Households with hard floors, rugs and pets want crumbs, dust and hair picked up daily without pushing a machine. They need a robot vacuum cleaner that works under furniture, turns between chair legs, sweeps along skirting boards, stays off stairs and returns to its charger. Hair must be cleared and the bin emptied without tools. Lifting the machine or taking out the bin must stop it.

The buyer makes small appliances and moulds its own plastics. Its presses take parts up to 400 mm across. Its lines are staffed by hand with electric screwdrivers, so units should be testable before final assembly.

| Need | Target or limit |
|---|---|
| Volume | 500,000 a year |
| Works cost | at most €85 |
| Circle needed to turn on the spot | at most 380 mm |
| Height | at most 105 mm |
| Mass | at most 3.5 kg |
| Cleaning a hard floor | 1.6 h, drawing 16 W at 14.4 V nominal |
| Travel speed | at least 0.25 m/s |
| Suction | 1 kPa |
| Dust held | at least 0.4 litre; 0.15 kg |
| Door sills crossed | 20 mm, bevelled or square |
| Touch on furniture | sensed below 5 N |
| Existing dock | contacts 15 × 20 mm, centres 88 mm apart, 46.5 mm behind the front edge; 20 V, 1.25 A |
| Safety | IEC 60335-2-2 |

**Design reasoning**

**1. A body that turns in its own circle**

The 380 mm circle decides the plan. A D-shaped body 340 mm wide, with its front 170 mm ahead of the axle, has corners 170 × √2 = 240 mm out and needs a 480 mm circle. I choose a round body of radius 164.5 mm with the drive wheels on its diameter. The bumper's radius is 174.5 mm, so the machine turns in 349 mm.

The flat top is at 84 mm; only the dock receiver rises to 92.5 mm. A scanning turret would map better, but the cost limit rules it out. Wheel encoders and a floor tracker navigate instead.

**2. Energy before motors**

The run needs 16 W × 1.6 h = 25.6 Wh. Four lithium cells give 14.4 V × 1.8 Ah = 25.9 Wh. That 1% covers neither ageing nor error in the loads, so the cells must hold more. A second pack would add about 230 g, taking 3.18 kg to 3.41 kg. The pack lies between caster and head, ahead of the axle, so the caster stays loaded.

**3. Wheels that reach down without lifting the body**

Each wheel swings on an arm pivoted 67 mm ahead of it. A 25° swing lowers it 30 mm. Its spring gives 11 N × 48.5 / 67 = 8 N at the tyre. The arm's own weight adds to that, and the wheel carries roughly 10 N: both must be worked out to show that the body rests on the arms' upper stops at a known height. Stronger springs would let it float and change the rollers' contact. A switch reports the wheel as dropped only beyond 18°, or 21 mm, so crossing a sill doesn't stop the drive.

The gears give 63.9:1. At 80 rpm a 72 mm tyre travels 0.30 m/s. Rated torque is 0.35 N·m, or 9.7 N at the tyre, about where it slips. A 12 V, 9,500 rpm motor gives about 12 mN·m/A. At its 1.4 A limit that is 0.012 × 1.4 × 63.9 × 0.65 efficiency = 0.70 N·m. The axle runs in a bronze bush inside the wheel's rim and a plain bore in the lid.

The last mesh carries 0.35 / 0.0156 = 22 N. Over 4.4 mm of face at module 0.8, with a form factor near 0.3, that is 21 MPa. A jam at the 1.4 A limit makes it 42 MPa, about where moist PA6 yields: the limit must drop or the teeth widen. Life is to be tested.

**4. Two rollers, one motor, a floating head**

Two 28 mm rubber rollers, with centres 29 mm apart, turn toward each other and lift debris between them. Separate motors would add a 75 g motor and a driver; cost decides for one motor with an idler gear. At 12.8:1 the rollers run at 1,100 rpm. Their rated 0.07 N·m needs about 7 mN·m from the motor, or 1 A of the 2 A allowed.

A head fixed to the body would carry part of the machine's weight on thick rugs and take grip from the wheels. This one hangs on four level links 38 mm long, and moves 8 mm up and 2 mm down. A 45° nose leads it onto rugs. The frame under the rollers swings open 90° once its latch and clasp are released by hand.

**5. Dust and air**

The bin fills the rear bay, with the blower at its left. Foam seals join it to head and blower, so the air path closes as the bin slides in. A 96 × 18 mm duct feeds it.

The 40 mm impeller has a tip speed of 37.7 m/s at 18,000 rpm. With a pressure coefficient of 0.6, 1.2 × 37.7² × 0.6 gives about 1 kPa. The 16 W budget allows 15,000 rpm, or about 0.7 kPa. Bars with 4 mm gaps guard the inlet when the bin is out.

**6. Corners, stairs and furniture**

The side brush reaches 217 mm from the machine's centre, 43 mm beyond the bumper's radius. It turns at 283 rpm through 21.3:1. Its rated 0.035 N·m needs 0.14 A of the 0.6 A allowed. A screw through its hub would call for a tool each time hair has to come out, so the hub snaps over two prongs on the end of the shaft's square peg. The barb stands only on the middle 2 mm of each prong's outer face: one that ran round to the slot between them would stay 4.9 mm wide however far they bent, and the hub's hole is 4.55 mm. Each prong is 2 mm thick and gives 0.25 mm over a length of 6.8 mm: a strain of 1.5 × 2 × 0.25 / 6.8² = 1.6%, which smooth PA6 bears repeatedly; the slot's sharp end needs a radius. I estimate that each then presses on the hole with 6 N when the PA6 is moist and 18 N when it is dry. The barb's slope of 0.5 and a friction of 0.2 turn that into a pull of 2 × 6 × 0.78 = 9 N moist and 28 N dry.

The front cliff sensors lie 27 mm ahead of the trailing caster's contact: 90 ms of warning at full speed. Just after reversing, the caster points forward and leaves 7 mm, or 23 ms, so the machine must set off slowly.

The bumper slides 4 mm on two guides and trips after 1 mm. Swing arms would keep it squarer but add joints. A blow on one flank skews it about the far guide; half a degree over 128 mm moves the near flag 1.1 mm, enough to trip. Rubber buffers take the last 1.8 mm before ribs stop it.

**7. Materials and moulds at 500,000 a year**

- Chassis, covers and bumper are ABS. The widest is 344 mm, inside the 400 mm press limit. Shell walls are 3 mm, with 0.6° of draft on the tall ones.
- Wheel carriers, roller frame and bin are PC for toughness. Wheel arms are PC-ABS.
- Gears are acetal and PA6. All four geared drives use the same first and second gears, which saves moulds.
- Roller and side gear cases are acetal, so shafts run directly in them.
- Tyres are elastomer moulded round the wheels.
- Roller shafts and pins are steel; the wheel and brush shafts are moulded in one with their last gears. Charging contacts are nickel-plated brass, stamped.
- Motors, battery, sensors, switches, connectors, bushes and filter are bought.
- Screws into plastic are thread-forming, in two sizes, with no inserts.

**8. Assembly by hand, in tested units**

Head and wheel units carry plugs that find their sockets as the units seat. Blower and side drive have short leads, plugged in before they close their bays.

1. Build and test the wheel units, head, blower, side drive, caster and bin.
2. Fit sensors, contacts, speaker and sockets to the chassis.
3. Fit main board, radio board and light guide, then the top cover.
4. Fit springs, bumper, its lower strip and the faceplate.
5. From below, screw in head, blower, wheel units and side drive.
6. Fit the battery and bottom cover, then snap on the side brush.
7. Snap in the caster and slide in the bin.

The user pulls out the bin and filter, pulls off the side brush and tilts out the rollers. A new battery means taking off the side brush and six cover screws.

**9. Check against the brief**

| Target | Verdict |
|---|---|
| Volume | Moulded and stamped parts suit it; line rate to be tested |
| Works cost | Not costed, which must be done before release; one roller motor, shared gears, no turret and no inserts serve it |
| Turning circle | Met by the body: 349 mm; the side brush's soft arms and bristles sweep beyond it |
| Height | Met: 92.5 mm |
| Mass | Estimated at 3.18 kg, 9% under the limit; to be weighed |
| Run time and power | Not shown: 25.9 / 16 = 1.62 h for a new pack, on estimated loads; larger cells needed |
| Speed | Met: 0.30 m/s |
| Suction | To be tested: about 1 kPa at 18,000 rpm, but 0.7 kPa in the 16 W mode. I ask the buyer whether 1 kPa must hold for the whole run: the blower then takes 12 W, not 6.9, and the pack lasts 25.9 / 21.1 = 1.2 h |
| Dust | Not shown: about 140 × 75 × 49 mm, or 0.5 litre gross, but 0.2 litre below the inlet's edge; how full it packs, and 0.15 kg, to be tested, and a flap added if dust falls back |
| Sills | Bevelled 20 mm to be tested; square 20 mm missed, as it strikes the bumper's edge at 18.5 mm. I estimate 16 mm. That edge and the rim of the bevel behind it must rise above 20 mm, and the chassis's lip and the cliff sensors with them; the push up the caster fork's 64° flank must be worked out, and the climb, caster included, has to be tested |
| Touch | To be tested: about 3.5 N |
| Dock | Met: contacts 15 × 20 mm, 88 mm apart, 46.5 mm behind the front; charging at 20 V, 1.25 A to be tested |
| Pick-up, also along skirting boards | Rollers, brush and wall sensors provided; to be tested |
| Tool-free cleaning | Met for bin, filter, rollers and side brush, whose hub snaps onto the square peg and pulls off by hand; the snap's grip has to be tested |
| Stays off stairs, returns to charger | Sensors provided; to be tested |
| Stops when lifted or without bin | Switches provided; to be tested |
| IEC 60335-2-2 | To be tested |

Some weak spots stay open. With every drive at rated load the pack lasts 26 / 30 = 0.87 h. There is no brake or separate stop button; the controller stops the drives, and the drop and bin switches must also cut them directly in case it fails. Roller and brush jams are seen only through motor current, whose trip levels must be worked out. The idler and rear roller gear are both PA6 and depend on their grease; the idler should change to PBT.

The model that follows doesn't have the change to the front or the others called for here yet. Release waits for them, and for the buyer's answer on suction, as a faster blower alone would miss the 1.6 h.

design.py (build123d, millimetres) builds the pieces and their assembly, and ends with product, the parts list, where each made piece names the folder of its shop programs. Its other words: bodies: what moves as one, the first standing still; joins: how the copies of a body hold; joints: a tree, each at 0 in the pose drawn; stops: copies that meet at the end of a range; loops: pins that close a linkage; couples: gears, screws, belts and cables; followers: pushed along until they touch; rolls: how it runs on the floor; springs: their two ends; cables: drawn only; order: each copy with the way it comes from, and how far; show: about six seconds of the product at work; along: threaded on before the wire is fixed; bends: pressed aside as the other moves; limbs: a latch, tab or flap that bends as part of its piece; yearly: how many are made in a year; spec: the ratings, loads, sizes and flows of such a product; drives: what moves each axis; tools: tool points with their payload. Part 1 of 5:

FILE: design.py
"""Round robot vacuum: two sprung drive wheels, a floating head with two rubber rollers, side brush, blower and bin.
The origin lies on the floor under the middle of the wheel axis; the front is -y, the robot's left +x."""

import math
from collections import namedtuple

from build123d import *


# Moulding: walls, draft and screw holes
WALL, SHELL = 2.5, 3  # SHELL: walls of the body
DRAFT = 0.6
LEAN = math.tan(math.radians(DRAFT))
PILOT, CLEAR = 2.3, 3.2  # for 2.9 thread-forming screws
SMALL_PILOT, SMALL_CLEAR = 1.7, 2.5  # for 2.2 ones
EAR_T = 3.3  # at the root
GRIP, PLAY = 0.04, 0.15  # interference of pressed parts, clearance of running ones
LEAD = 0.4  # lead-in of a hole that takes a pin or bush
SIDES = (1, -1)  # left, right

# Body
BODY_R, BELLY_R = 164.5, 147
BELLY_Z, BEVEL_Z, RIM_Z = 10, 16, 18
SKIRT_Z, SHOULDER_Z, TOP_Z, HEIGHT = 18.3, 77, 84, 92.5
FACE_R, FACE_RING_R, BADGE_D = 147.5, 103, 30
FACE_Z = TOP_Z - WALL
LID_Z = FACE_Z - SHELL  # underside of the top cover
SKIRT_Y = 6
CHASSIS_R, SILL_R, SILL_ARC, SILL_Z, DECK_Z = 159.8, 164, 72, 22, 66  # the sill ends short of the bumper's ends, which swing in
DECK_TOP = DECK_Z + SHELL
FLOOR_TOP = SILL_Z + WALL
TUB_X, TUB_Y = 64, -88  # front tub of the chassis
HUMP = (108.3, 138.5, -70, 45.8, 75.8)  # room over a wheel
LID_SCREWS = [(s * x, y) for s in SIDES for x, y in ((110, -84), (88, -6), (126, 64), (42, 58))]
LID_SEAT_Z = 76.4
HOOKS = [(s * x, y) for s in SIDES for x, y in ((58, -127), (98, 30), (80, 105))]  # faceplate hooks
HOOK_Z = 73
LOUVRES = [44 + 5 * k for k in range(5)]  # exhaust
LOUVRE_X = (74, 96)

# Underside
FRONT_SCREWS = [(s * 59, -97) for s in SIDES]
REAR_SCREWS = [(146.5, 36), (-146.5, 36), (131.5, 84), (126.5, 91)]
COVER_SEAT_Z, COVER_BOSS_Z = 15.4, 17.6
SCREW_ROOM_D, SCREW_ROOM_H = 5.6, 2.2  # round the head of the side drive's lid screw that lies over the dish
HEAD_OPENING = [(-104, -28.5, 1), (104, -28.5, 1), (104, 46), (112, 46, 1), (112, 64, 1), (93, 64), (93, 59), (-104, 59, 1)]
WHEEL_OPENING = [(108, -40.5, 1), (130.3, -40.5, 1), (130.3, -32.5, 2), (143, -32.5, 1), (147.4, -2, 60), (146, 17), (142, 18.5), (135, 43, 2), (108, 43, 2)]
TREAD_PAD, TREAD_PAD_Y, DIAMOND = (51, 30.5), -90, (8.4, 10.4)
LABEL = [(-38.5, -30), (-38.5, -38.5, 4), (38.5, -38.5, 4), (38.5, -30)]
RIDGE = (-13, 88.5, 60.5, 72)
DIMPLES = [(s * 114, 68.5) for s in SIDES]
ARROWS, ARROW_BARS, ARROW_PITCH = [(s * angle, 158.5) for s in SIDES for angle in (23.4, 76)], (1, 2.2, 3.4, 4.6), 1.7  # barred arrows on the bevel point at the cliff sensors
INLET_PANEL = [(65, 76), (75.5, 76), (75.5, 124), (65, 130)]
DISH_AT, DISH_R, DISH_Z = (-110.5, -89), 43, 14
PADS, PAD_W, PAD_L, PAD_T, PAD_Z = [(s * 44, -128) for s in SIDES], 15, 20, 0.4, 10.8
PAD_SCREW_Y = 15  # from the pad's middle
TRACKER_AT, TRACKER_D, TRACKER_SCREW = (88, -100), 25, (105, -113)
CLIFFS = [(s * angle, r) for s in SIDES for angle, r in ((15.5, 157.7), (67.4, 161))]  # from the front, radius
CLIFF_L, CLIFF_W, CLIFF_Z, CLIFF_TOP = 32, 11, 14, 31

# Bumper
BUMPER_R, BUMPER_IN_R, BUMPER_ARC, BUMPER_END_R, BUMPER_END_Y = 174.5, 154.2, 78, 54, -3
BUMP = 4  # travel
STRIP_Z, STRIP_TOP, STRIP_IN_R = 18.5, 21.5, 162
STRIP_SCREWS = [(s * angle, r) for s in SIDES for angle, r in ((7.5, 171.2), (22.7, 171.2), (41.8, 171.2), (56.1, 171.2), (82.4, 167.4))]
STRIP_BOSS_Z = 30
WINDOW_Z, WINDOW_TOP, WINDOW_ARC, WINDOW_T = 44, 70, 75, 1.9
EYES, EYE_Z, EYE_W, EYE_H = [47, 28, 9, -9, -28, -47, -70], 52.5, 12, 7  # wall sensors fan out, and the last looks sideways to follow a wall
HOMING_X, HOMING_Y, HOMING_Z, HOMING_EYE = 6.2, -142.5, 63, (4.5, 16)  # two forward receivers, each of which sees its own side and 4 degrees of the other
WALL_LEAD_X = -20
RECEIVER_AT, RECEIVER_D, RECEIVER_L, TURRET_D, TURRET_Z = (0, -151), 9.9, 5, 22, 86.5
POSTS, POST_W, POST_T = [(s * 40, -151.5) for s in SIDES], 8, 2.6  # bumper guides
BUMPER_SPRING_L, BUMPER_SPRING_D, BUMPER_SPRING_Z, BUMPER_WIRE = 24, 4.6, 75.2, 0.4
BUMP_SENSORS, BUMP_EAR, BUMP_TRIP = [(s * 88, -125.9) for s in SIDES], 10.5, 1  # a flag meets its beam after 1 mm, or half a degree of skew
BUFFERS, BUFFER_D, BUFFER_H, BUFFER_Z, BUFFER_GAP = [s * 4 for s in SIDES], 16, 8, 34.5, 2.2  # rubber, square to the travel, takes a knock over the rest of it
BUFFER_R = BUMPER_R - SHELL - BUFFER_GAP - BUFFER_H - 0.2
BUMP_STOPS, BUMP_STOP_Z = (-48, -36, 0, 36, 48), 43  # ribs that end the travel, so that the guides take no blow

# Controls and boards
BUTTONS, CLEAN_D, SMALL_BUTTON_D, LIGHT_RING_D = [(0, -66), (36, -66), (-36, -66)], 31, 11, 36
BOARD_Z, BOARD_T, BOARD_R, RADIO_HOLE = 71, 1.6, 2, 2.7
BOARD_TOP = BOARD_Z + BOARD_T
MAIN_BOARD, RADIO_BOARD = (-95, 95, -110, -25), (-33, 33, -22, 32)
RADIO_PINS, RADIO_SOCKET_Y, RADIO_PLUG_Y, RADIO_TAIL = (-3, -1, 1, 3), (-29, -24), (-23, -19), 3  # the radio board plugs into the main board's edge
PLUG_WINDOW = (-26, 26, -140, -103)  # through it the bumper's leads are plugged in
BOARD_SCREWS = [(s * x, y) for s in SIDES for x, y in ((87, -38), (75, -84))]
GUIDE_SCREWS, GUIDE_FOOT = [(s * 22, -44) for s in SIDES], 2
RADIO_SCREWS = [(s * 27, 26) for s in SIDES]
WHEEL_PLUGS = [(s * 85, -62) for s in SIDES]
BATTERY = (-43, 43, -85, -37, 13.5, 60)
BATTERY_PLUG, BATTERY_BLADES = (0, -79), (-7.9, -4, 0, 4, 7.9)
BOARD_PROPS = [(17, -85), (-10, -87)]  # back the board where the battery is pushed onto it
DECK_SOCKETS = {"side motor": (-108, -97), "roller motor": (-56, 22), "dirt": (48, 0), "blower": (113, 94)}
SOCKET, SOCKET_Z, SOCKET_TOP, PLUG, PLUG_NECK, PLUG_TOP = (7, 15), DECK_Z - 1.2, DECK_TOP + 4, (4.6, 10), (6.6, 14), DECK_TOP + 0.8
LEDGE_Z, PLUG_END = (59.5, 62), 56.5  # a module's plug snaps into a ledge, and meets its socket as the module seats
HEAD_DOWELS, HEAD_DOWEL_D = [(s * 66, 50) for s in SIDES], 4.6  # they enter the deck ahead of the plugs

# Loudspeaker
SPEAKER_X, SPEAKER_Y, SPEAKER_Z = -155.6, 1.5, 44  # in a pocket of the chassis; it sounds through the gap behind the bumper
SPEAKER_D = 28  # outside diameter
SPEAKER_H = 5  # depth over all
SPEAKER_RIM = 2  # width of the gasket on the rim
SPEAKER_RIM_H = 0.6  # gasket thickness
SPEAKER_TRAY = 2.6  # basket depth, rim to floor
SPEAKER_FLOOR = 22  # diameter of the basket's floor
SPEAKER_CUP = 13.5  # magnet cup diameter
SPEAKER_VENT = 2.2  # vents in the floor

# Gears: (module, teeth, shift), and the levels in a gear case from the motor's face. All gear cases are packed with grease.
PINION, GEAR_1, GEAR_2, GEAR_3 = (0.5, 12, 0.3), ((0.5, 30, -0.3), (0.6, 13, 0.3)), ((0.6, 36, -0.3), (0.7, 13, 0.3)), ((0.7, 40, -0.3), (0.8, 13, 0.3))
WHEEL_GEAR, ROLLER_GEAR, BRUSH_GEAR = (0.8, 39, -0.3), (0.7, 24, 0), (0.7, 40, -0.3)
BACKLASH = 0.07  # off each tooth
CASE_FLOOR, CASE_TOP, CASE_LID, CASE_WALL, TIP_GAP = 2, 11.4, 13.2, 1.6, 0.5
GEAR_LOW, GEAR_HIGH, GEAR_WIDE, END_PLAY = 2.5, 10.9, 3.5, 0.2
PIN_D, PIN_L, PIN_Z, PIN_BOSS_D, PIN_BOSS_Z = 2, 12, 1, 4.4, 3.5
DOWEL_D, DOWEL_L = 2.2, 4.5  # pegs that lead a lid onto the pins
Can = namedtuple("Can", "d length shaft flat boss pitch thread head")  # a motor's face; flat: across the shaft's flat; head: of its screws
CAN_385, CAN_370 = Can(27.7, 37.8, 2.3, 2, 10, 16, 2.5, 5), Can(24.4, 30.8, 2, 1.5, 6.4, 17, 3, 5.6)
MOTOR_SHAFT_L, ENCODER_L = 7, 8

# Drive wheels; places are (y, z)
TYRE_D, TYRE_W, TRACK, RIM_D, BLOCKS, GROOVE = 72, 17, 236, 63, 22, (3.8, 1.6)
AXLE = (0, TYRE_D / 2)
ARM_X = 127.5
PIVOT, PIVOT_D, PIVOT_COLLAR_D, PIVOT_BEARING, DROP = (-67, 21.5), 4, 5, 3, 25
WHEEL_MOTOR = (-53, 39)
SHROUD_R, FENDER_R, HUB_R = 15.9, 37.6, 18
AXLE_D, AXLE_HEX, BUSH_D, BUSH_L, BUSH_LIP = 8, 6, 12, 8, 1.2
HORN, WHEEL_SPRING_X, WHEEL_SPRING_D, WHEEL_WIRE = (-64, 70), 133.9, 7.6, 0.8  # the spring gives 8 N at the tyre, less than the wheel carries, and 3.8 N with the wheel right out
CARRIER_X, CARRIER_T, CARRIER_FRONT, CARRIER_REAR, CARRIER_Z = 104.5, 3.2, -73.5, 43.2, 17
SLEEVE_X = 96
FRONT_EAR_Z = 25.3
CARRIER_SCREWS = [((x, y), z + rise, z + EAR_T - rise) for x, y, z, root in ((74, -64, FRONT_EAR_Z, CARRIER_X), (114, 51.5, CARRIER_Z, CARRIER_X + CARRIER_T), (130, 51.5, CARRIER_Z, CARRIER_X + CARRIER_T))
                  for rise in [abs(x - root) * LEAN]]  # place, and z under and over the drafted ear
SWITCH_HINGE, SWITCH_FREE, SWITCH_PRESSED, SWITCH_OVER, SWITCH_T, SWITCH_PEGS = (-5.4, 5.3), 12.5, 8.5, 3.5, 5.8, 6.5  # microswitch; the lever's overtravel takes up 0.6 of scatter
SWITCH_AT, SWITCH_TURN = (-43.9, 61.1), -36  # wheel drop switch
CAM_R, CAM_FALL, CAM_FROM, CAM_RAMP = 38.6, 1.8, 50, (72, 78)  # about the pivot: the cam lets the switch go in the last fifth of the drop

# Caster
CASTER_AT, WELL_D, WELL_Z, TRAIL = (0, -135), 47, 34, 10
CASTER_D, CASTER_W, STEM_D, STEM_Z, STEM_L = 23, 21, 5, 24.5, 38
STEM_HEAD, STEM_GROOVE, STEM_SLIT_Z = (8.4, 1.5), (4, STEM_L - 4.8, STEM_L - 3), 46

# Cleaning head; places are (y, z)
ROLLER_R, TUBE_R, TUBE_IN_R, TUBE_L, ROLLER_X = 14, 11, 9.5, 171, 3
ROLLERS = [(1, ROLLER_R), (30, ROLLER_R)]
VANES, TWIST, VANE_LEAN, NUB_PITCH = 6, 50, 30, 10.2
SHAFT_AF, SHAFT_L, PLUG_L, CAP_W = 6, 168, 9, 10
HOOD_IN_R, HOOD_R, HOOD_Z = 15.3, 17.7, 3.4
GEARCASE_X, END_WALL_X = -86, 91.4
END_FACE_X = END_WALL_X + 2.4
ROLLER_MOTOR = (-11, 43.8)
GEARCASE_SCREWS = [(-13.5, 26.3), (38, 31.5)]
DUCT_X, DUCT_Z, DUCT_Y, DUCT_R, DUCT_SEAL_W, DUCT_SEAL_T = (-40, 56), (32.2, 50.6), 35, 4, 7, 4
LINK_X, LINK_Z, LINK_Y, LINK_W, LIFT = (-75, 81), (40, 52), (16, 54), 3.4, 8  # the links lie level, so that a push on the nose does not press the head down
LINK_PIN_D, LINK_PIN_L, LINK_R, LINK_TAIL, FORK_W, CHEEK_T = 3, 10, 3.2, 8, 8.9, 2.6
LINK_L = LINK_Y[1] - LINK_Y[0]
LINK_LIFT = math.degrees(math.asin(LIFT / LINK_L))
LINK_SINK = 3  # degrees: the head follows a dip 2 mm deep
CRADLE_X, CRADLE_Y, CRADLE_Z, CRADLE_TOP = 103, (-32.4, 70), 20, 63.6  # head carrier
SEAL_SEAT = (70.75, 59)  # y and z of the top edge of the duct seal's seat, which leans as the bin's front does
FORK_ROOTS = (30.5, CRADLE_TOP)  # on the head and on its carrier
CRADLE_SCREWS = [(s * x, y) for s in SIDES for x, y in ((56, -38.5), (109, 64.5))]
CRADLE_END_Y = 59  # behind it each end of the carrier has a wall, which carries the rear ear
FRAME_Z, FRAME_TOP, SKID_Z, FRAME_HINGE, FRAME_ROD_D, FRAME_OPEN = 1.5, 3.1, 0.7, (-21.2, 10.7), 3, 90
NOSE_TIP, NOSE_T, LAND_Y, LAND_TOP = (-27.5, 12.2), 2.5, -13, 4.7  # the nose falls at 45 degrees from above the belly to the teeth; crumbs pass under the land between them
REAR_BAR_Y, REAR_WALL_Z, TAIL = (42, 50), 11, (55.4, 5)
CLASP_X, CLASP_Y, CLASP_T, CLASP_Z, CLASP_BITE, CLASP_BEND = (-97, -91), 44, 1.6, 17, 0.8, 4.5  # holds the frame's other rear corner, and pulls off by hand
FRAME_ROD_X, FRAME_ROD_SEAT, FRAME_WALL_X = (-100, 102), FRAME_ROD_D + PLAY, 94.6
TEETH_X = [-82 + 21.7 * k for k in range(8)]
SLOTS_X = [-65 + 19.3 * k for k in range(8)]
LATCH_X, LATCH_AT, LATCH_Y, LATCH_T, LATCH_BEND, CATCH_Z = (95, 103), (40, 25), 53, 2, 5.5, 6.1

# Blower; places are (y, z)
FAN_AT, FAN_D, FAN_BLADES, FAN_CAN, FAN_HUB = (104, 38), 40, 9, CAN_385._replace(length=14), (4.8, 11.8)
SEAL_X, INLET_X, SCROLL_X, SCROLL_BACK_X = 61.1, 65.1, 75, 91
EYE_D, GRILLE_BARS, GRILLE_PITCH = 26, 4, 5.4  # the bars keep fingers out of the impeller
SEAL, SEAL_W, SEAL_R = (82, 126, 22, 62), 5, 9
FAN_SCREWS = [(79, 50), (85, 17.5), (122, 19)]
BLOWER_Z = 19.8
BLOWER_SCREWS = [((x, 80), BLOWER_Z + (x - SCROLL_X) * LEAN, BLOWER_Z + EAR_T - (x - SCROLL_X) * LEAN) for x in (99, 111)]

# Side brush
BRUSH_AT, BRUSH_R, BRUSH_HUB_D, BRUSH_ARMS, BRUSH_TURN = (-116, -91), 70, 27, 3, 52
BRUSH_ROOT, BRUSH_ROOT_Z, BRUSH_DROOP, BRUSH_ARM_L, BRISTLE_BEND = 7.5, 7.6, 8, 34, 3.4
SIDE_CASE_Z, SIDE_MOTOR = 30.4, (-80.5, -89.6)
SIDE_SCREWS = [(-98, -115), (-97, -79)]

# Bin
BIN_PLAN = [(62.5, 73), (62.5, 140), (70, 156), (70, 175), (-125, 175), (-125, 117.3), (-111.3, 111), (-99, 73)]
BIN_Y, BIN_X, BIN_TOP, BIN_WALL, BIN_PULL = 73, 62.5, 70, 2.8, 100
DOOR_X, DOOR_Y, DOOR_HINGE, DOOR_TOP = 39.5, 128, (75.8, 14.4), 17  # the door reaches round behind the filter
DOOR_PINS_X, DOOR_SEAL_W, DOOR_SEAL_T = (-89.4, 33.5), 2.4, 2  # inner ends of the hinge pins
DOOR_LIP_R, DOOR_LIP_Z, DOOR_RIBS_X = 159.6, 27, (-60, 0)
DOOR_OPEN = 2 * math.degrees(math.atan2(SKIRT_Z - DOOR_HINGE[1], DOOR_HINGE[0] - BIN_Y))  # its front face meets the body's edge
FILTER, FILTER_GRIP, FILTER_WINDOW = (48, 76, 128), (49, 92, 121), (85, 123)  # inner face x, y from, y to
BIN_GROOVE = (-78, 26, 86, 93.5)
RELEASE_W, RELEASE_T, RELEASE_Y, RELEASE_Z, RELEASE_BARB_Y, RELEASE_BEND = 20, 2.2, 100, 73.4, 143, 3
CATCH_WIDTHS, CATCH_AT, LEFT_CATCH_Y = (18, 10.8), 22, 136.6  # a door catch at each side, which are pinched to empty the bin
CATCH_BARB_Z, CATCH_TOP, CATCH_BEND = 38, 47.5, 6
BIN_SWITCH_AT, BIN_LUG_Y = (-4.5, 66.3), 73.6  # no drive starts without the bin


# ---------------------------------------------------------------- places

def polar(r, angle, at=(0, 0)):
    return at[0] + r * math.cos(math.radians(angle)), at[1] + r * math.sin(math.radians(angle))


def on_rim(angle, r):
    """The place at an angle from the front, positive to the left."""
    return polar(r, angle - 90)


def bearing(a, b):
    return math.degrees(math.atan2(b[1] - a[1], b[0] - a[0]))


def meet(a, ra, b, rb, side=1):
    """The place at ra from a and rb from b, left (1) or right (-1) of the way from a to b."""
    d = math.dist(a, b)
    return polar(ra, bearing(a, b) + side * math.degrees(math.acos((ra * ra + d * d - rb * rb) / (2 * ra * d))), a)


def swung(point, about, angle):
    return polar(math.dist(about, point), bearing(about, point) + angle, about)


BIN_SIDE = bearing(BIN_PLAN[-1], BIN_PLAN[-2])


def beside_bin(along, out):
    """A place along the bin's slanted right wall, and out from it."""
    return polar(out, BIN_SIDE + 90, polar(along, BIN_SIDE, BIN_PLAN[-1]))


def centres(a, b):
    return a[0] * ((a[1] + b[1]) / 2 + a[2] + b[2])


def tip_r(gear):
    return gear[0] * (gear[1] / 2 + gear[2] + (0.9 if gear[1] < 17 else 1))


def meshed(at, gear, turn, other_at, other):
    """How far the other gear is turned so that its gap takes this gear's tooth."""
    line = bearing(at, other_at)
    return line + 180 + 180 / other[1] - (turn - line) * gear[1] / other[1]


def first_stages(motor, second, second_turn, side):
    """(place, turn) of the pinion and of the first two gears, which all three gear cases share."""
    first = meet(second, centres(GEAR_2[0], GEAR_1[1]), motor, centres(GEAR_1[0], PINION), side)
    first_turn = meshed(second, GEAR_2[0], second_turn, first, GEAR_1[1])
    return [(motor, meshed(first, GEAR_1[0], first_turn, motor, PINION)), (first, first_turn), (second, second_turn)]


WHEEL_THIRD = polar(centres(WHEEL_GEAR, GEAR_3[1]), 143, AXLE)
WHEEL_THIRD_TURN = meshed(AXLE, WHEEL_GEAR, 0, WHEEL_THIRD, GEAR_3[1])
WHEEL_SECOND = polar(centres(GEAR_3[0], GEAR_2[1]), 192, WHEEL_THIRD)
WHEEL_TRAIN = [*first_stages(WHEEL_MOTOR, WHEEL_SECOND, meshed(WHEEL_THIRD, GEAR_3[0], WHEEL_THIRD_TURN, WHEEL_SECOND, GEAR_2[1]), -1), (WHEEL_THIRD, WHEEL_THIRD_TURN), (AXLE, 0)]
ROLLER_SECOND = polar(centres(ROLLER_GEAR, GEAR_2[1]), 68, ROLLERS[0])
ROLLER_TRAIN = first_stages(ROLLER_MOTOR, ROLLER_SECOND, meshed(ROLLERS[0], ROLLER_GEAR, 0, ROLLER_SECOND, GEAR_2[1]), -1)
IDLER = meet(ROLLER_SECOND, centres(GEAR_2[1], ROLLER_GEAR), ROLLERS[1], centres(ROLLER_GEAR, ROLLER_GEAR))
IDLER_TURN = meshed(ROLLER_SECOND, GEAR_2[1], ROLLER_TRAIN[2][1], IDLER, ROLLER_GEAR)
ROLLER_TURNS = [0, meshed(IDLER, ROLLER_GEAR, IDLER_TURN, ROLLERS[1], ROLLER_GEAR)]
SIDE_SECOND = polar(centres(BRUSH_GEAR, GEAR_2[1]), -19, BRUSH_AT)
SIDE_TRAIN = first_stages(SIDE_MOTOR, SIDE_SECOND, meshed(BRUSH_AT, BRUSH_GEAR, BRUSH_TURN, SIDE_SECOND, GEAR_2[1]), -1)
WHEEL_MOTOR_TURN, ROLLER_MOTOR_TURN, SIDE_MOTOR_TURN = (bearing(train[0][0], train[1][0]) + 90 for train in (WHEEL_TRAIN, ROLLER_TRAIN, SIDE_TRAIN))


def lobes_of(can, train, *more):
    """(place, inner radius) of each round room of a gear case."""
    return [(train[0][0], (can.pitch + can.head) / 2 + 0.6), *[(at, tip_r(gear) + TIP_GAP) for at, gear in ((train[1][0], GEAR_1[0]), (train[2][0], GEAR_2[0]), *more)]]


def waist(lobes, a, b, side):
    """The place of a lid's screw or peg, in the waist between two lobes."""
    return meet(lobes[a][0], lobes[a][1] + 2.6, lobes[b][0], lobes[b][1] + 2.6, side)


WHEEL_LOBES = lobes_of(CAN_385, WHEEL_TRAIN, (WHEEL_THIRD, GEAR_3[0]), (AXLE, WHEEL_GEAR))
WHEEL_LID_SCREWS = [waist(WHEEL_LOBES, 1, 2, 1), waist(WHEEL_LOBES, 3, 4, -1), waist(WHEEL_LOBES, 3, 4, 1)]
ROLLER_LOBES = lobes_of(CAN_385, ROLLER_TRAIN, (ROLLERS[0], ROLLER_GEAR), (IDLER, ROLLER_GEAR), (ROLLERS[1], ROLLER_GEAR))
ROLLER_LID_SCREWS = [waist(ROLLER_LOBES, 2, 4, 1), waist(ROLLER_LOBES, 4, 5, -1), waist(ROLLER_LOBES, 0, 1, 1)]
SIDE_LOBES = lobes_of(CAN_370, SIDE_TRAIN, (BRUSH_AT, BRUSH_GEAR))
SIDE_LID_SCREWS = [waist(SIDE_LOBES, 0, 1, 1), waist(SIDE_LOBES, 2, 3, 1)]
WHEEL_DOWELS = [waist(WHEEL_LOBES, 0, 1, 1), waist(WHEEL_LOBES, 2, 3, 1)]
ROLLER_DOWELS = [waist(ROLLER_LOBES, 2, 3, -1), waist(ROLLER_LOBES, 4, 5, 1)]
SIDE_DOWELS = [waist(SIDE_LOBES, 1, 2, 1), waist(SIDE_LOBES, 0, 2, -1)]
WHEEL_PINS, ROLLER_PINS, SIDE_PINS = [at for at, _ in WHEEL_TRAIN[1:4]], [*[at for at, _ in ROLLER_TRAIN[1:]], IDLER], [at for at, _ in SIDE_TRAIN[1:]]

ARM_PLANES = {s: Plane.YZ.offset(s * ARM_X).location for s in SIDES}
GEARCASE_PLANE = Plane.YZ.offset(GEARCASE_X).location
SIDE_PLANE = Pos(0, 0, SIDE_CASE_Z)
ACROSS = Plane.YZ.location  # a piece drawn in (y, z) and pulled along x
ALONG = Plane.ZX.location  # a piece drawn in (z, x) and pulled along y
FLIP = Rot(180, 0, 0)


# ---------------------------------------------------------------- features

def outline(points):
    """A closed sketch; a third number rounds that corner."""
    corners = [p[:2] for p in points]
    if sum(a[0] * b[1] - b[0] * a[1] for a, b in zip(corners, corners[1:] + corners[:1])) < 0:
        corners.reverse()
    with BuildSketch() as sketch:
        Polygon(*corners, align=None)
        for x, y, r in (p for p in points if len(p) > 2 and p[2]):
            fillet(sketch.vertices().sort_by_distance((x, y, 0))[0], r)
    return sketch.sketch


def drawn(sketch, z0, z1, lean=DRAFT):
    """The sketch extruded from z0 to z1, its sides leaning in on the way."""
    with BuildPart() as feature:
        extrude(Pos(0, 0, z0) * sketch, amount=z1 - z0, dir=(0, 0, 1))
        if lean:
            draft([f for f in feature.faces() if abs(f.normal_at().Z) < 0.5], Plane.XY.offset(z0), lean if z1 > z0 else -lean)
    return feature.part


def plate(points, z0, z1, lean=DRAFT):
    return drawn(outline(points), z0, z1, lean)


def block(x0, x1, y0, y1, z0, z1, r=0, lean=DRAFT):
    return plate([(x0, y0, r), (x1, y0, r), (x1, y1, r), (x0, y1, r)], z0, z1, lean)


def pad(at, w, l, z0, z1, r=0, lean=DRAFT):
    return block(at[0] - w / 2, at[0] + w / 2, at[1] - l / 2, at[1] + l / 2, z0, z1, r, lean)


def rib(a, b, t, z0, z1, lean=DRAFT):
    return plate([polar(t / 2, bearing(a, b) + turn, end) for end, turn in ((a, 90), (a, -90), (b, -90), (b, 90))], z0, z1, lean)


def post(at, d, z0, z1, lean=DRAFT):
    """A round boss or core, d across at z0 and narrower toward z1."""
    base = Plane((*at, z0), x_dir=(0, 1, 0), z_dir=(0, 0, z1 - z0))
    length = abs(z1 - z0)
    return Solid.make_cone(d / 2, d / 2 - length * math.tan(math.radians(lean)), length, base) if lean else Solid.make_cylinder(d / 2, length, base)


def bore(at, d, z0, z1):
    return post(at, d, z0, z1, 0)


def pilot(at, d, mouth, end):
    """A cored hole for a thread-forming screw, d across half way down."""
    return post(at, d + abs(end - mouth) * LEAN, mouth, end)


def lead_in(at, d, mouth, toward):
    """The funnel at the mouth of a hole."""
    return post(at, d + 2 * LEAD, mouth, mouth + math.copysign(2 * LEAD, toward - mouth), 35)


def seat(at, d, z0, z1):
    """A hole that is cored from both ends, d across in its middle."""
    middle = (z0 + z1) / 2
    return post(at, d, middle, z0, -DRAFT) + post(at, d, middle, z1, -DRAFT)


def cross_bore(at, d, x0, x1):
    """A hole along x through (y, z)."""
    return bore(at, d, x0, x1).moved(ACROSS)


def prism(at, sides, flats, z0, z1, lean=0):
    return plate([polar(flats / 2 / math.cos(math.pi / sides), 360 * k / sides + 45 * (sides == 4), at) for k in range(sides)], z0, z1, lean)


def fin(points, x0, x1):
    """A (y, z) profile across x, whose sides lean in toward the top."""
    heights = [p[1] for p in points]
    return plate(points, x0, x1, 0).moved(ACROSS) & block(x0, x1, -100, 100, min(heights), max(heights))


def turned(profile, at=(0, 0), start=90, arc=360):
    """An (r, z) profile revolved about an upright axis."""
    with BuildPart() as feature:
        revolve(Pos(*at) * Rot(0, 0, start) * Plane.XZ.location * outline(profile), Axis((*at, 0), (0, 0, 1)), arc)
    return feature.part


def teeth(gear):
    """Involute teeth of 20 degrees, one of them on +x."""
    module, count, shift = gear
    pressure = math.radians(20)
    base, root, tip = module * count / 2 * math.cos(pressure), module * (count / 2 - 1.25 + shift), tip_r(gear)
    involute = lambda a: math.tan(a) - a
    half = lambda r: math.degrees((math.pi / 2 + 2 * shift * math.tan(pressure) - BACKLASH / module) / count + involute(pressure) - involute(math.acos(min(base / r, 1))))
    foot = base if base - root > module / 3 else root
    middle = foot + 0.45 * (tip - foot)
    edges = []
    for a in (360 * k / count for k in range(count)):
        for hand in SIDES:
            edges.append(Edge.make_three_point_arc(*[polar(r, a + hand * half(r)) for r in (foot, middle, tip)]))
            if foot > root:
                edges.append(Edge.make_line(*[polar(r, a + hand * half(root)) for r in (root, foot)]))
        edges.append(Edge.make_line(polar(tip, a - half(tip)), polar(tip, a + half(tip))))
        edges.append(Edge.make_line(polar(root, a + half(root)), polar(root, a + 360 / count - half(root))))
    return Face(Wire.combine(edges)[0])


def cut(*tools):
    add(list(tools), mode=Mode.SUBTRACT)


def keep(tool):
    add(tool, mode=Mode.INTERSECT)


def sided(points, side):
    return [(side * p[0], *p[1:]) for p in points]


def mirrored(part):
    with BuildPart() as other:
        add(part.mirror(Plane.XY))
    return other.part


def belly():
    """The underside's skin: flat, with a bevel all round."""
    return turned([(0, BELLY_Z), (BELLY_R, BELLY_Z, 20), (BODY_R, BEVEL_Z, 1), (BODY_R, RIM_Z), (0, RIM_Z)])


def belly_room():
    return turned([(0, BELLY_Z + SHELL), (BELLY_R + 1, BELLY_Z + SHELL), (BODY_R - 2.6, RIM_Z - 0.4), (BODY_R - 2.5, RIM_Z + 1), (0, RIM_Z + 1)])


def bin_plan(grow):
    with BuildSketch() as plan:
        add(outline(BIN_PLAN))
        if grow:
            offset(amount=grow, kind=Kind.INTERSECTION)
    return plan.sketch


def plug_hole(at, top=DECK_Z):
    return pad(at, PLUG_NECK[0] + 2 * PLAY, PLUG_NECK[1] + 2 * PLAY, LEDGE_Z[0] - 0.5, top, 0.4, 0)


def cliff_place(angle, r):
    """A cliff sensor's frame: x along the rim, -y outward."""
    return Pos(*on_rim(angle, r)) * Rot(0, 0, angle)


def cliff_plan(grow, outward=0):
    x, y = CLIFF_L / 2 + grow, CLIFF_W / 2 + grow
    return [(-x, -y - outward, 1), (x, -y - outward, 1), (x, y, 7), (-x, y, 7)]


# ---------------------------------------------------------------- body

def hung_bosses():
    """(place, z of the seat) of the chassis's long bosses, which are cored from the deck."""
    return [*[(at, CRADLE_Z + WALL) for at in CRADLE_SCREWS], *[((s * x, y), z) for s in SIDES for (x, y), _, z in CARRIER_SCREWS],
            *[(at, COVER_BOSS_Z) for at in REAR_SCREWS], *[(at, SIDE_CASE_Z) for at in SIDE_SCREWS], *[(at, z) for at, _, z in BLOWER_SCREWS],
            (TRACKER_SCREW, SILL_Z)]


def blower_stop(y, root, tip):
    """A rib behind the scroll, which takes the push of the blower's seal.."""
    x, ramp = SCROLL_BACK_X + 2, tip + math.copysign(2, root - tip)
    return plate([(root, x), (ramp, x + 0.1), (tip, x + 1.2), (tip, x + 4), (root, x + 8)], y - 2, y + 2, 0).moved(ALONG) & block(0, 170, y - 1.2, y + 1.2, root, tip)


def make_chassis():
    x0, x1, y0, y1, hump_z = HUMP
    pad_screws = [(x, y + PAD_SCREW_Y) for x, y in PADS]
    with BuildPart() as chassis:
        add(post((0, 0), 2 * CHASSIS_R, SILL_Z, DECK_TOP))
        add(turned([(CHASSIS_R - 1, SILL_Z), (SILL_R, SILL_Z), (SILL_R, FLOOR_TOP), (CHASSIS_R - 1, FLOOR_TOP)], start=-90 - SILL_ARC, arc=2 * SILL_ARC))
        add([pad((0, -1), CLIFF_L + 8, 7, SILL_Z, FLOOR_TOP, 1, 0).moved(cliff_place(*c)) for c in CLIFFS if abs(c[0]) > 45])
        add([block(*sorted((s * (x0 - WALL), s * (x1 + WALL))), y0 - WALL, y1 + WALL, DECK_TOP, hump_z + WALL, 5) for s in SIDES])
        with BuildPart(mode=Mode.SUBTRACT):  # the room under the deck, round the front tub
            add(post((0, 0), 2 * (CHASSIS_R - SHELL), SILL_Z - 1, DECK_Z))
            add(block(-170, 170, 58, 170, SILL_Z - 1, DECK_Z))
            cut(block(-TUB_X - SHELL, TUB_X + SHELL, -170, TUB_Y + WALL, DECK_Z, SILL_Z - 1, 6))
            add([block(*sorted((s * x0, s * x1)), y0, y1, DECK_Z, hump_z, 2) for s in SIDES])
        with BuildPart(mode=Mode.SUBTRACT):  # the front tub, open above
            add(block(-TUB_X, TUB_X, -170, TUB_Y, DECK_TOP, FLOOR_TOP, 4))
            keep(post((0, 0), 2 * (CHASSIS_R - SHELL - 0.4), DECK_TOP, FLOOR_TOP))
        cut(drawn(bin_plan(1), DECK_Z - 1, DECK_TOP + 1, 0))

        # walls under the deck: battery bay, behind the wheels, beside the bin, tracker socket
        add([rib((s * (BATTERY[1] + 1.8), TUB_Y + 1), (s * (BATTERY[1] + 1.8), BATTERY[3] + 3.1), 2.6, DECK_Z, SILL_Z + 1) for s in SIDES])
        add(rib((BATTERY[0] - 1, BATTERY[3] + 1.8), (BATTERY[1] + 1, BATTERY[3] + 1.8), 2.6, DECK_Z, SILL_Z + 1))
        ties = [CRADLE_SCREWS[1], CARRIER_SCREWS[1][0], CARRIER_SCREWS[2][0], (146.5, 58)]
        add([rib(*sided(ends, s), 2.6, DECK_Z, 26) for s in SIDES for ends in zip(ties, ties[1:])])
        add(rib(beside_bin(1, 1.25), beside_bin(38, 1.25), 3.2, DECK_Z, SILL_Z))  # holds the bin against the blower's seal
        add([rib(*sided(ends, s), 2.6, DECK_Z, SILL_Z) for s in SIDES for ends in (((147.2, -16), (147.2, 33)), ((146.2, -16), (157, -16)))])  # wheel wells
        add([rib((x, y), (math.copysign(154, x), y), 7.8, DECK_Z, COVER_BOSS_Z + 7.6) for x, y in REAR_SCREWS[:2]])
        add([rib((s * BATTERY[1], CRADLE_Y[0] - 2.8), (s * 78, CRADLE_Y[0] - 2.8), 2.6, DECK_Z, SILL_Z + 1) for s in SIDES])  # head bay
        add([rib((BATTERY[1] + 2, CARRIER_FRONT - 2.8), (138, CARRIER_FRONT - 2.8), 2.6, DECK_Z, SILL_Z), rib((-100, CARRIER_FRONT - 2.8), (-138, CARRIER_FRONT - 2.8), 2.6, DECK_Z, SIDE_CASE_Z + 0.6)])
        add([rib((-TUB_X - 1, SIDE_SCREWS[0][1]), SIDE_SCREWS[0], 2.6, DECK_Z, SIDE_CASE_Z + 0.6), rib(SIDE_SCREWS[0], (-102.4, -120.2), 5, DECK_Z, SIDE_CASE_Z + 0.6), rib(ties[2], REAR_SCREWS[2], 2.6, DECK_Z, 26)])  # bays of side motor and blower
        add([pad((s * (CARRIER_X - SWITCH_T - 1.1), SWITCH_AT[0] - 2), 2, 6, DECK_Z, SWITCH_AT[1] - 2) for s in SIDES])  # keep the drop switches on their pegs
        add([block(*sorted((s * (x0 - 1), s * (ARM_X + 2))), CARRIER_REAR - 1.9, CARRIER_REAR + 0.3, hump_z, DECK_Z + 0.5) for s in SIDES])  # take the pull of the wheel springs
        add([blower_stop(y, DECK_Z, 55) for y in (94, 120)] + [rib(BLOWER_SCREWS[1][0], at, 2.6, DECK_Z, 26) for at in (BLOWER_SCREWS[0][0], CRADLE_SCREWS[1])])
        add(post(TRACKER_AT, TRACKER_D + 5.6, DECK_Z, SILL_Z))
        cut(post(TRACKER_AT, TRACKER_D + 1.3, SILL_Z, DECK_Z))
        add([post(at, 8.2, DECK_Z, z) for at, z in hung_bosses()])
        add([rib(*REAR_SCREWS[2:], 5, DECK_Z, COVER_BOSS_Z + 2), rib(TRACKER_SCREW, polar(TRACKER_D / 2 + 1.4, bearing(TRACKER_AT, TRACKER_SCREW), TRACKER_AT), 5, DECK_Z, SILL_Z)])
        cut(*[post(at, 4.6, DECK_TOP, z + 10) for at, z in hung_bosses()], *[rib((x, y), (math.copysign(152.6, x), y), 4.2, DECK_TOP, COVER_BOSS_Z + 10) for x, y in REAR_SCREWS[:2]])
        cut(*[pilot(at, PILOT, z, z + 10) for at, z in hung_bosses()])

        # caster well, with a slit boss whose lip snaps into the stem's groove
        add(post(CASTER_AT, WELL_D + 2 * WALL + 0.4, FLOOR_TOP, WELL_Z + WALL))
        lip = STEM_Z + STEM_GROOVE[2] - 0.1
        add([post(CASTER_AT, 9.4, WELL_Z + WALL, STEM_SLIT_Z), post(CASTER_AT, 7.6, STEM_SLIT_Z, lip)])
        cut(post(CASTER_AT, WELL_D + 0.3, SILL_Z, WELL_Z))
        cut(bore(CASTER_AT, STEM_D + PLAY, WELL_Z, lip - 1.3), bore(CASTER_AT, STEM_D - 0.8, WELL_Z, lip), post(CASTER_AT, STEM_D - 0.1, lip, lip - 0.5, 45))  # the ramp lets the caster pull out
        cut(pad(CASTER_AT, 10, 2, lip + 1, STEM_SLIT_Z + 0.5), lead_in(CASTER_AT, STEM_D + PLAY, WELL_Z, lip))

        # front wall: the bumper's stops, seats of its buffers, and a baffled channel for each forward receiver
        add([rib(on_rim(a, CHASSIS_R - 1), on_rim(a, BUMPER_R - SHELL - BUMP * math.cos(math.radians(a)) - (0.25 if a else 0.05)), 2.6, SILL_Z, BUMP_STOP_Z) for a in BUMP_STOPS])
        add([block(-BUFFER_D / 2, BUFFER_D / 2, -BUFFER_R - 0.1, 1 - CHASSIS_R, FLOOR_TOP, BUFFER_Z + BUFFER_D / 2).moved(Rot(0, 0, a)) for a in BUFFERS])
        cut(block(-2 * HOMING_X + 1, 2 * HOMING_X - 1, -170, -150, DECK_TOP + 1, HOMING_Z - RECEIVER_D / 2))
        add([rib((x, 2 - CHASSIS_R), (x, HOMING_Y), 2.8, WELL_Z + WALL, DECK_TOP) for x in (-2 * HOMING_X, 0, 2 * HOMING_X)])
        add(block(-2 * HOMING_X, 2 * HOMING_X, HOMING_Y - 4, HOMING_Y - 1.2, WELL_Z + WALL, HOMING_Z - 1.5))
        cut(*[bore((HOMING_Z, s * HOMING_X), RECEIVER_D + 0.06, HOMING_Y - RECEIVER_L, HOMING_Y).moved(ALONG) & block(-20, 20, -170, 0, 0, HOMING_Z, lean=0) for s in SIDES])

        # tub floor: pad pedestals, bosses, board supports
        add([pad(at, PAD_W, PAD_L - 2.4, SILL_Z, PAD_Z + PAD_T, 1) for at in PADS])
        cut(*[pad(at, PAD_W - 4.4, PAD_L - 6.8, FLOOR_TOP, PAD_Z + PAD_T + 2.2, 1) for at in PADS])
        add([post(at, 6.4, SILL_Z, COVER_BOSS_Z) for at in FRONT_SCREWS] + [post(at, 6.4, FLOOR_TOP, 28) for at in FRONT_SCREWS] + [post(at, 4.8, FLOOR_TOP, 29) for at in pad_screws])
        cut(*[pilot(at, PILOT, COVER_BOSS_Z, 28) for at in FRONT_SCREWS], *[pilot(at, SMALL_PILOT, SILL_Z, 29) for at in pad_screws])
        cut(*[bore((x - math.copysign(6.5, x), y), 3.2, SILL_Z, FLOOR_TOP) for x, y in pad_screws])
        add([rib((s * 20, TUB_Y + 1), (s * 20, -104), 2.4, FLOOR_TOP, BOARD_Z) for s in SIDES])
        cut(*[plate(cliff_plan(0.3, 6), SILL_Z - 1, CLIFF_TOP).moved(cliff_place(*c)) for c in CLIFFS])
        cut(post(BRUSH_AT, 2 * (SIDE_LOBES[3][1] + CASE_WALL + 0.8), SILL_Z - 1, SIDE_CASE_Z + 0.5))
        cut(pad((WALL_LEAD_X, -CHASSIS_R), 7, 16, DECK_TOP + 1, EYE_Z - 3))  # way for the wall sensors' lead

        # on the deck: bosses of the top cover, boards and sensors, speaker seat, ribs, cable ways
        bump_screws = [(x - math.copysign(BUMP_EAR, x), y) for x, y in BUMP_SENSORS]
        add([post(at, 6.6, DECK_TOP, LID_SEAT_Z) for at in LID_SCREWS] + [post(at, 6.2, DECK_TOP, BOARD_Z) for at in BOARD_SCREWS + GUIDE_SCREWS] + [post(at, 5, DECK_TOP, BOARD_Z) for at in RADIO_SCREWS])
        add([post(at, 6.2, DECK_Z, 62.5) for at in BOARD_SCREWS] + [post(at, 6.2, DECK_Z, BATTERY[5] + 0.2) for at in GUIDE_SCREWS] + [post(at, 4.8, DECK_Z, 63) for at in bump_screws])
        add([rib((s * 30, TUB_Y + 1), (s * 30, -56), 1.8, DECK_Z, BATTERY[5] + 0.2) for s in SIDES])
        add([rib((-20, y), (20, y), 1.6, DECK_TOP, BOARD_Z) for y in (-58, -18)] + [rib((s * 8, 38), (s * 32, 68), 1.6, DECK_TOP, 73) for s in SIDES])
        add([pad((x - math.copysign(2, x), y + s * 3.4), 4, 1.5, DECK_TOP, DECK_TOP + 1.6) for x, y in BUMP_SENSORS for s in SIDES])
        add([bore((BIN_SWITCH_AT[0] + s * SWITCH_PEGS / 2, BIN_SWITCH_AT[1]), 2 + GRIP, DECK_TOP, DECK_TOP + SWITCH_T) for s in SIDES])
        add(block(SPEAKER_X - 2.4, SPEAKER_X, SPEAKER_Y - 17.5, SPEAKER_Y + 15, DECK_Z, SPEAKER_Z - 15))
        cut(pad((SPEAKER_X, SPEAKER_Y), 12, 7, DECK_TOP + 1, SPEAKER_Z - 11))
        cut(*[pilot(at, PILOT, LID_SEAT_Z, DECK_Z) for at in LID_SCREWS], *[pilot(at, PILOT, BOARD_Z, 60) for at in BOARD_SCREWS + GUIDE_SCREWS])
        cut(*[pilot(at, SMALL_PILOT, BOARD_Z, 62) for at in RADIO_SCREWS + bump_screws])
        cut(*[pad(at, SOCKET[0] + 3, SOCKET[1] + 1, DECK_Z - 1, DECK_TOP + 1, 1, 0) for at in WHEEL_PLUGS], *[post(at, HEAD_DOWEL_D + 0.3, DECK_Z, DECK_TOP) for at in HEAD_DOWELS], pad(BATTERY_PLUG, 25, 9, DECK_Z - 1, DECK_TOP + 1, 1, 0))
        cut(*[pad(at, SOCKET[0] + 0.3, SOCKET[1] + 0.3, DECK_Z, DECK_TOP, 0.4, 0) for at in DECK_SOCKETS.values()], pad((TRACKER_AT[0] + 6, TRACKER_AT[1]), 11, 11, DECK_Z - 1, DECK_TOP + 1, 2, 0))
        cut(*[pad((s * (CARRIER_X - x), SWITCH_AT[0] + y), wide, long, DECK_Z - 1, DECK_TOP + 1, 1, 0) for s in SIDES for x, y, wide, long in ((3.4, 2.5, 5, 14), (7, 5.4, 7, 7))])  # room for the drop switches' leads
    return chassis.part

def make_bottom_cover():
    screws = FRONT_SCREWS + REAR_SCREWS
    wide, long = DIAMOND
    with BuildPart() as cover:
        add(belly())
        with BuildPart(mode=Mode.SUBTRACT):  # the inside, round dish, bosses and ribs
            add(belly_room())
            cut(turned([(0, BELLY_Z), (DISH_R + 3, BELLY_Z), (DISH_R - 8.5, DISH_Z + 2.2), (0, DISH_Z + 2.2)], DISH_AT))
            cut(*[post(at, 11.6, BELLY_Z, COVER_BOSS_Z) for at in screws])
            cut(block(RIDGE[0], RIDGE[1], RIDGE[2] + 1, RIDGE[2] + 2.4, BELLY_Z, 15))
            cut(*[rib((x, BATTERY[2] + 2), (x, BATTERY[3] - 2), 1.6, BELLY_Z, BATTERY[4]) for x in (-30, -10, 10, 30)])
            cut(*[rib((s * (BATTERY[1] + 1.2), BATTERY[2]), (s * (BATTERY[1] + 1.2), BATTERY[3]), 1.6, BELLY_Z, RIM_Z - 1) for s in SIDES])
            cut(rib((-100, -31), (100, -31), 1.6, BELLY_Z, RIM_Z - 1), rib((-50, -101), (50, -101), 1.6, BELLY_Z, RIM_Z - 1))
        add([rib((BIN_X + 1.8, BIN_Y), (BIN_X + 1.8, 142), 2, BELLY_Z + 2.2, SKIRT_Z) & bore((0, 0), 2 * 152, 0, 20), rib((-101.6, 74.2), (-110.4, 101.4), 2, BELLY_Z + 2.2, SKIRT_Z)])  # rails of the bin
        add([blower_stop(y, BELLY_Z + SHELL - 0.2, 22.5) for y in (98, 106)])
        with BuildPart():  # lip ahead of the caster
            add(bore((0, -115), 108, BEVEL_Z, RIM_Z))
            cut(bore((0, 0), 2 * (BODY_R - 2), BEVEL_Z, RIM_Z))
        with BuildPart():  # collar of the caster well
            add(post(CASTER_AT, WELL_D + 4.2, BELLY_Z, SILL_Z - 0.2))
            keep(turned([(0, BELLY_Z + 1), (BELLY_R, BELLY_Z + 1), (BODY_R, BEVEL_Z + 1), (BODY_R, SILL_Z), (0, SILL_Z)]))
        add(block(*RIDGE, BELLY_Z, BELLY_Z - 2.8, lean=55))
        cut(block(RIDGE[0] + 3, RIDGE[1] - 3, RIDGE[2] + 3, RIDGE[3] - 3, BELLY_Z + SHELL, BELLY_Z - 0.2, lean=30))
        cut(turned([(0, BELLY_Z - 2), (DISH_R + 4.5, BELLY_Z - 2), (DISH_R - 9, DISH_Z, 12), (0, DISH_Z)], DISH_AT))

        # openings
        cut(plate(HEAD_OPENING, BELLY_Z - 1, RIM_Z), *[plate(sided(WHEEL_OPENING, s), BELLY_Z - 1, RIM_Z) for s in SIDES])
        cut(drawn(bin_plan(0.6), BELLY_Z - 1, SILL_Z))
        cut(post(CASTER_AT, WELL_D + 0.2, BELLY_Z - 1, SILL_Z), post(BRUSH_AT, 32, BELLY_Z, RIM_Z), post(TRACKER_AT, TRACKER_D + 0.6, BELLY_Z, RIM_Z))
        cut(*[plate(cliff_plan(0.4, 8), BELLY_Z, RIM_Z + 1).moved(cliff_place(*c)) for c in CLIFFS])
        cut(*[pad(at, PAD_W + 0.8, PAD_L + 0.8, BELLY_Z, RIM_Z, lean=0) for at in PADS])
        cut(*[pad(at, PAD_W + 7, PAD_L + 7, BELLY_Z - 0.4, BELLY_Z + 0.9, lean=65) for at in PADS])
        cut(*[post(at, 7.6, BELLY_Z - 1, COVER_SEAT_Z) for at in screws], rib(*REAR_SCREWS[2:], 6.6, BELLY_Z, COVER_SEAT_Z - 0.6), *[bore(at, CLEAR, BELLY_Z, RIM_Z) for at in screws])
        cut(post(BRUSH_AT, 2 * (SIDE_LOBES[3][1] + CASE_WALL + 0.4), RIM_Z + 1, SIDE_CASE_Z - CASE_LID - 0.2))
        cut(post(SIDE_LID_SCREWS[1], SCREW_ROOM_D, RIM_Z, SIDE_CASE_Z - CASE_LID - SCREW_ROOM_H))
        cut(*[pad((s * BODY_R, 1.5), 6, 8, BELLY_Z, RIM_Z + 1, 2, 0) for s in SIDES])

        # surface: tracker's chamfer and ripples, tread pad, label seat, panel, dimples, arrows
        cut(post(TRACKER_AT, TRACKER_D + 6, BELLY_Z - 0.3, BELLY_Z + 1.2, 62))
        cut(*[turned([(r - 0.6, BELLY_Z - 0.1), (r + 0.6, BELLY_Z - 0.1), (r + 0.2, BELLY_Z + 0.4), (r - 0.2, BELLY_Z + 0.4)], TRACKER_AT, start, 56) for r in (17.5, 19.7, 21.9) for start in (16, 192)])
        with BuildPart(mode=Mode.SUBTRACT):
            add(pad((0, TREAD_PAD_Y), *TREAD_PAD, BELLY_Z, BELLY_Z + 0.7, 7, 20))
            cut(*[plate([(x - 3.3, y), (x, y - 4.1), (x + 3.3, y), (x, y + 4.1)], BELLY_Z + 0.7, BELLY_Z + 0.1, 35)
                  for row in range(-3, 4) for column in range(-6, 7) if (row + column) % 2 and abs(row * column) < 15 for x, y in [(column * wide / 2, TREAD_PAD_Y + row * long / 2)]])
        cut(plate(LABEL, BELLY_Z, BELLY_Z + 0.4, 0), plate(INLET_PANEL, BELLY_Z, BELLY_Z + 0.4, 0), *[post(at, 5.5, BELLY_Z, BELLY_Z + 0.6, 60) for at in DIMPLES])
        with BuildPart(mode=Mode.SUBTRACT):
            add([pad((math.copysign(ARROW_PITCH, angle) * (k - 1.5), 0), 0.8, bar, BELLY_Z, RIM_Z, lean=0).moved(cliff_place(angle, r)) for angle, r in ARROWS for k, bar in enumerate(ARROW_BARS)])
            cut(belly().moved(Pos(0, 0, 0.4)))
    return cover.part


def louvres():
    return [block(z - 0.5, z + 2.9, *LOUVRE_X, 182, 124, 1).moved(ALONG) for z in LOUVRES]


def make_top_cover():
    skirt_top = BODY_R - (SHOULDER_Z - SKIRT_Z) * LEAN
    start = math.degrees(math.asin(SKIRT_Y / BODY_R))
    front = POSTS[0][1] - POST_T / 2
    with BuildPart() as cover:
        add(turned([(0, LID_Z), (FACE_R + 2.3, LID_Z), (FACE_R + 2.3, TOP_Z, 0.8), (FACE_R + 0.4, TOP_Z), (FACE_R + 0.3, FACE_Z), (0, FACE_Z)]))
        add(turned([(BODY_R, SKIRT_Z), (skirt_top, SHOULDER_Z, 4), (FACE_R + 1.4, TOP_Z - 0.2), (FACE_R + 1.4, FACE_Z - 0.6), (skirt_top - SHELL, SHOULDER_Z - 1.7, 2), (BODY_R - SHELL, SKIRT_Z)], start=start, arc=180 - 2 * start))
        cut(drawn(bin_plan(0.9), SKIRT_Z - 1, BIN_TOP + 0.5))
        cut(block(-RELEASE_W / 2 - 0.6, RELEASE_W / 2 + 0.6, 153, 170, TOP_Z + 1, BIN_TOP))
        cut(*louvres())

        # under the deck: guides and catches of the bin, props, screw wells, hook wells, troughs of the bumper's springs
        add([rib((x, BIN_Y + 2), (x, y), 1.8, LID_Z, BIN_TOP + 0.3) for x, y in ((-66, 130), (-32, 143), (32, 143), (54, 136))])
        add([pad((s * 7.5, RELEASE_BARB_Y + 1.2 + PLAY), 6, 2.4, LID_Z, RELEASE_Z + 3.5) for s in SIDES] + [post(at, 4, LID_Z, BOARD_TOP + 0.1) for at in BOARD_PROPS])
        add(pad((BIN_SWITCH_AT[0], BIN_SWITCH_AT[1] + 2.5), 8, 1.8, LID_Z, DECK_TOP + SWITCH_T + 0.1))  # keeps the bin switch on its pegs
        add([post(at, 10.4, LID_Z, LID_SEAT_Z) for at in LID_SCREWS] + [pad(at, 8, 12, LID_Z, HOOK_Z, 1) for at in HOOKS])
        add([pad((x, front + 4), POST_W + 4.4, POST_T + BUMP + 5.4, LID_Z, 70.5, 1) for x, _ in POSTS])
        add([block(x - 4.6, x + 4.6, front + 2, front + POST_T + BUMPER_SPRING_L + 2, LID_Z, 70.5, 1) for x, _ in POSTS])
        cut(*[post(at, 6.4, FACE_Z, LID_SEAT_Z + 2.2) for at in LID_SCREWS], *[bore(at, CLEAR, LID_SEAT_Z, FACE_Z) for at in LID_SCREWS])
        cut(*[pad(at, 4.2, 8.2, FACE_Z, HOOK_Z) for at in HOOKS])
        cut(*[pad((x, front + 4), POST_W + 0.6, POST_T + BUMP + 1.6, TOP_Z, 72.5) for x, _ in POSTS], *[pad((x, front - 1), POST_W + 6, 3, TOP_Z, LID_Z - 1) for x, _ in POSTS])
        cut(*[block(x - 2.7, x + 2.7, front + 2, front + POST_T + BUMPER_SPRING_L + 0.1, TOP_Z, BUMPER_SPRING_Z - BUMPER_SPRING_D / 2 - 0.1) for x, _ in POSTS])

        # windows under the faceplate for buttons, radio board, dock receiver and plugs
        cut(bore(BUTTONS[0], LIGHT_RING_D + 6, LID_Z, FACE_Z), pad(BUTTONS[0], 92, 18, LID_Z, FACE_Z, 8, 0))
        cut(plate([(-80, -26, 3), (80, -26, 3), (80, 16, 20), (60, 46, 3), (-60, 46, 3), (-80, 16, 20)], LID_Z, FACE_Z, 0))
        cut(receiver_notch(TOP_Z + 1, LID_Z - 1), block(*PLUG_WINDOW, LID_Z, FACE_Z, 4, 0))
    return cover.part


def receiver_notch(z0, z1):
    r = TURRET_D / 2 + 0.6
    return plate([(-r, -170), (r, -170), (r, RECEIVER_AT[1] + BUMP + r, r - 0.5), (-r, RECEIVER_AT[1] + BUMP + r, r - 0.5)], z0, z1)


def make_faceplate():
    with BuildPart() as face:
        add(turned([(0, FACE_Z), (FACE_R, FACE_Z), (FACE_R - 0.1, TOP_Z, 0.8), (0, TOP_Z)]))
        cut(turned([(FACE_RING_R - 0.6, TOP_Z + 0.1), (FACE_RING_R - 0.25, TOP_Z - 0.5), (FACE_RING_R + 0.25, TOP_Z - 0.5), (FACE_RING_R + 0.6, TOP_Z + 0.1)]))
        cut(bore((0, 0), BADGE_D, TOP_Z - 0.3, TOP_Z), receiver_notch(TOP_Z + 1, FACE_Z - 1))
        cut(bore(BUTTONS[0], LIGHT_RING_D + 0.3, FACE_Z, TOP_Z), *[bore(at, SMALL_BUTTON_D + 0.6, FACE_Z, TOP_Z) for at in BUTTONS[1:]])
        add([rib((x, -140), (x, -127), 1.6, FACE_Z, BUMPER_SPRING_Z + BUMPER_SPRING_D / 2 + 0.2) for x, _ in POSTS])  # keep the bumper's springs in their troughs
        for x, y in HOOKS:
            out = math.copysign(1, x)
            add(pad((x + out * 1.2, y), 1.4, 7.4, FACE_Z, HOOK_Z - 2.6))
            barb = [(0.15, 1), (0.15, 1.75), (-0.4, 2.45), (-0.9, 2.45), (-2.5, 1.6), (-2.5, 1)]  # ramped both ways, so that the plate prises off
            add(plate([(HOOK_Z + up, x + out * reach) for up, reach in barb], y - 3.4, y + 3.4, 0).moved(ALONG))
    return face.part


def bumper_ring(profile):
    """A profile led round the front, drawing in at both ends."""
    inward = BUMPER_R - BUMPER_END_R
    end = [(r - inward, *rest) for r, *rest in profile]
    with BuildPart() as ring:
        add(turned(profile, start=-90 - BUMPER_ARC, arc=2 * BUMPER_ARC))
        add([turned(end, on_rim(BUMPER_ARC, inward), BUMPER_ARC - 90, 42), turned(end, on_rim(-BUMPER_ARC, inward), -90 - BUMPER_ARC - 42, 42)])
        cut(block(-180, 180, BUMPER_END_Y, 40, 90, 10, lean=0.7))
    return ring.part


def bumper_r(z):
    return BUMPER_R - (z - STRIP_TOP) * LEAN


def window_band(depth, grow):
    """The window's room, reaching depth into the bumper's face."""
    z0, z1 = WINDOW_Z - grow, WINDOW_TOP + grow
    with BuildPart() as band:
        add(turned([(bumper_r(z0) - depth, z0), (BUMPER_R + 2, z0), (BUMPER_R + 2, z1), (bumper_r(z1) - depth, z1)], start=-90 - WINDOW_ARC - grow / 3, arc=2 * (WINDOW_ARC + grow / 3)))
        ends = [e for e in band.edges().filter_by(GeomType.LINE) if abs(e.tangent_at().Z) < 0.5]
        fillet(ends, 8)
    return band.part


def eyes():
    """Openings behind the window, which a slide leaves toward the front."""
    r = bumper_r(EYE_Z) - SHELL
    half = math.degrees(EYE_W / 2 / r)
    spans = [(EYE_Z, *[on_rim(a + s * half, r)[0] for s in (-1, 1)]) for a in EYES] + [(HOMING_Z, *sorted(s * x for x in HOMING_EYE)) for s in SIDES]
    return [block(z - EYE_H / 2, z + EYE_H / 2, x0, x1, 2 - math.sqrt(r * r - max(x0 * x0, x1 * x1)), -180, 1, -DRAFT).moved(ALONG) for z, x0, x1 in spans]
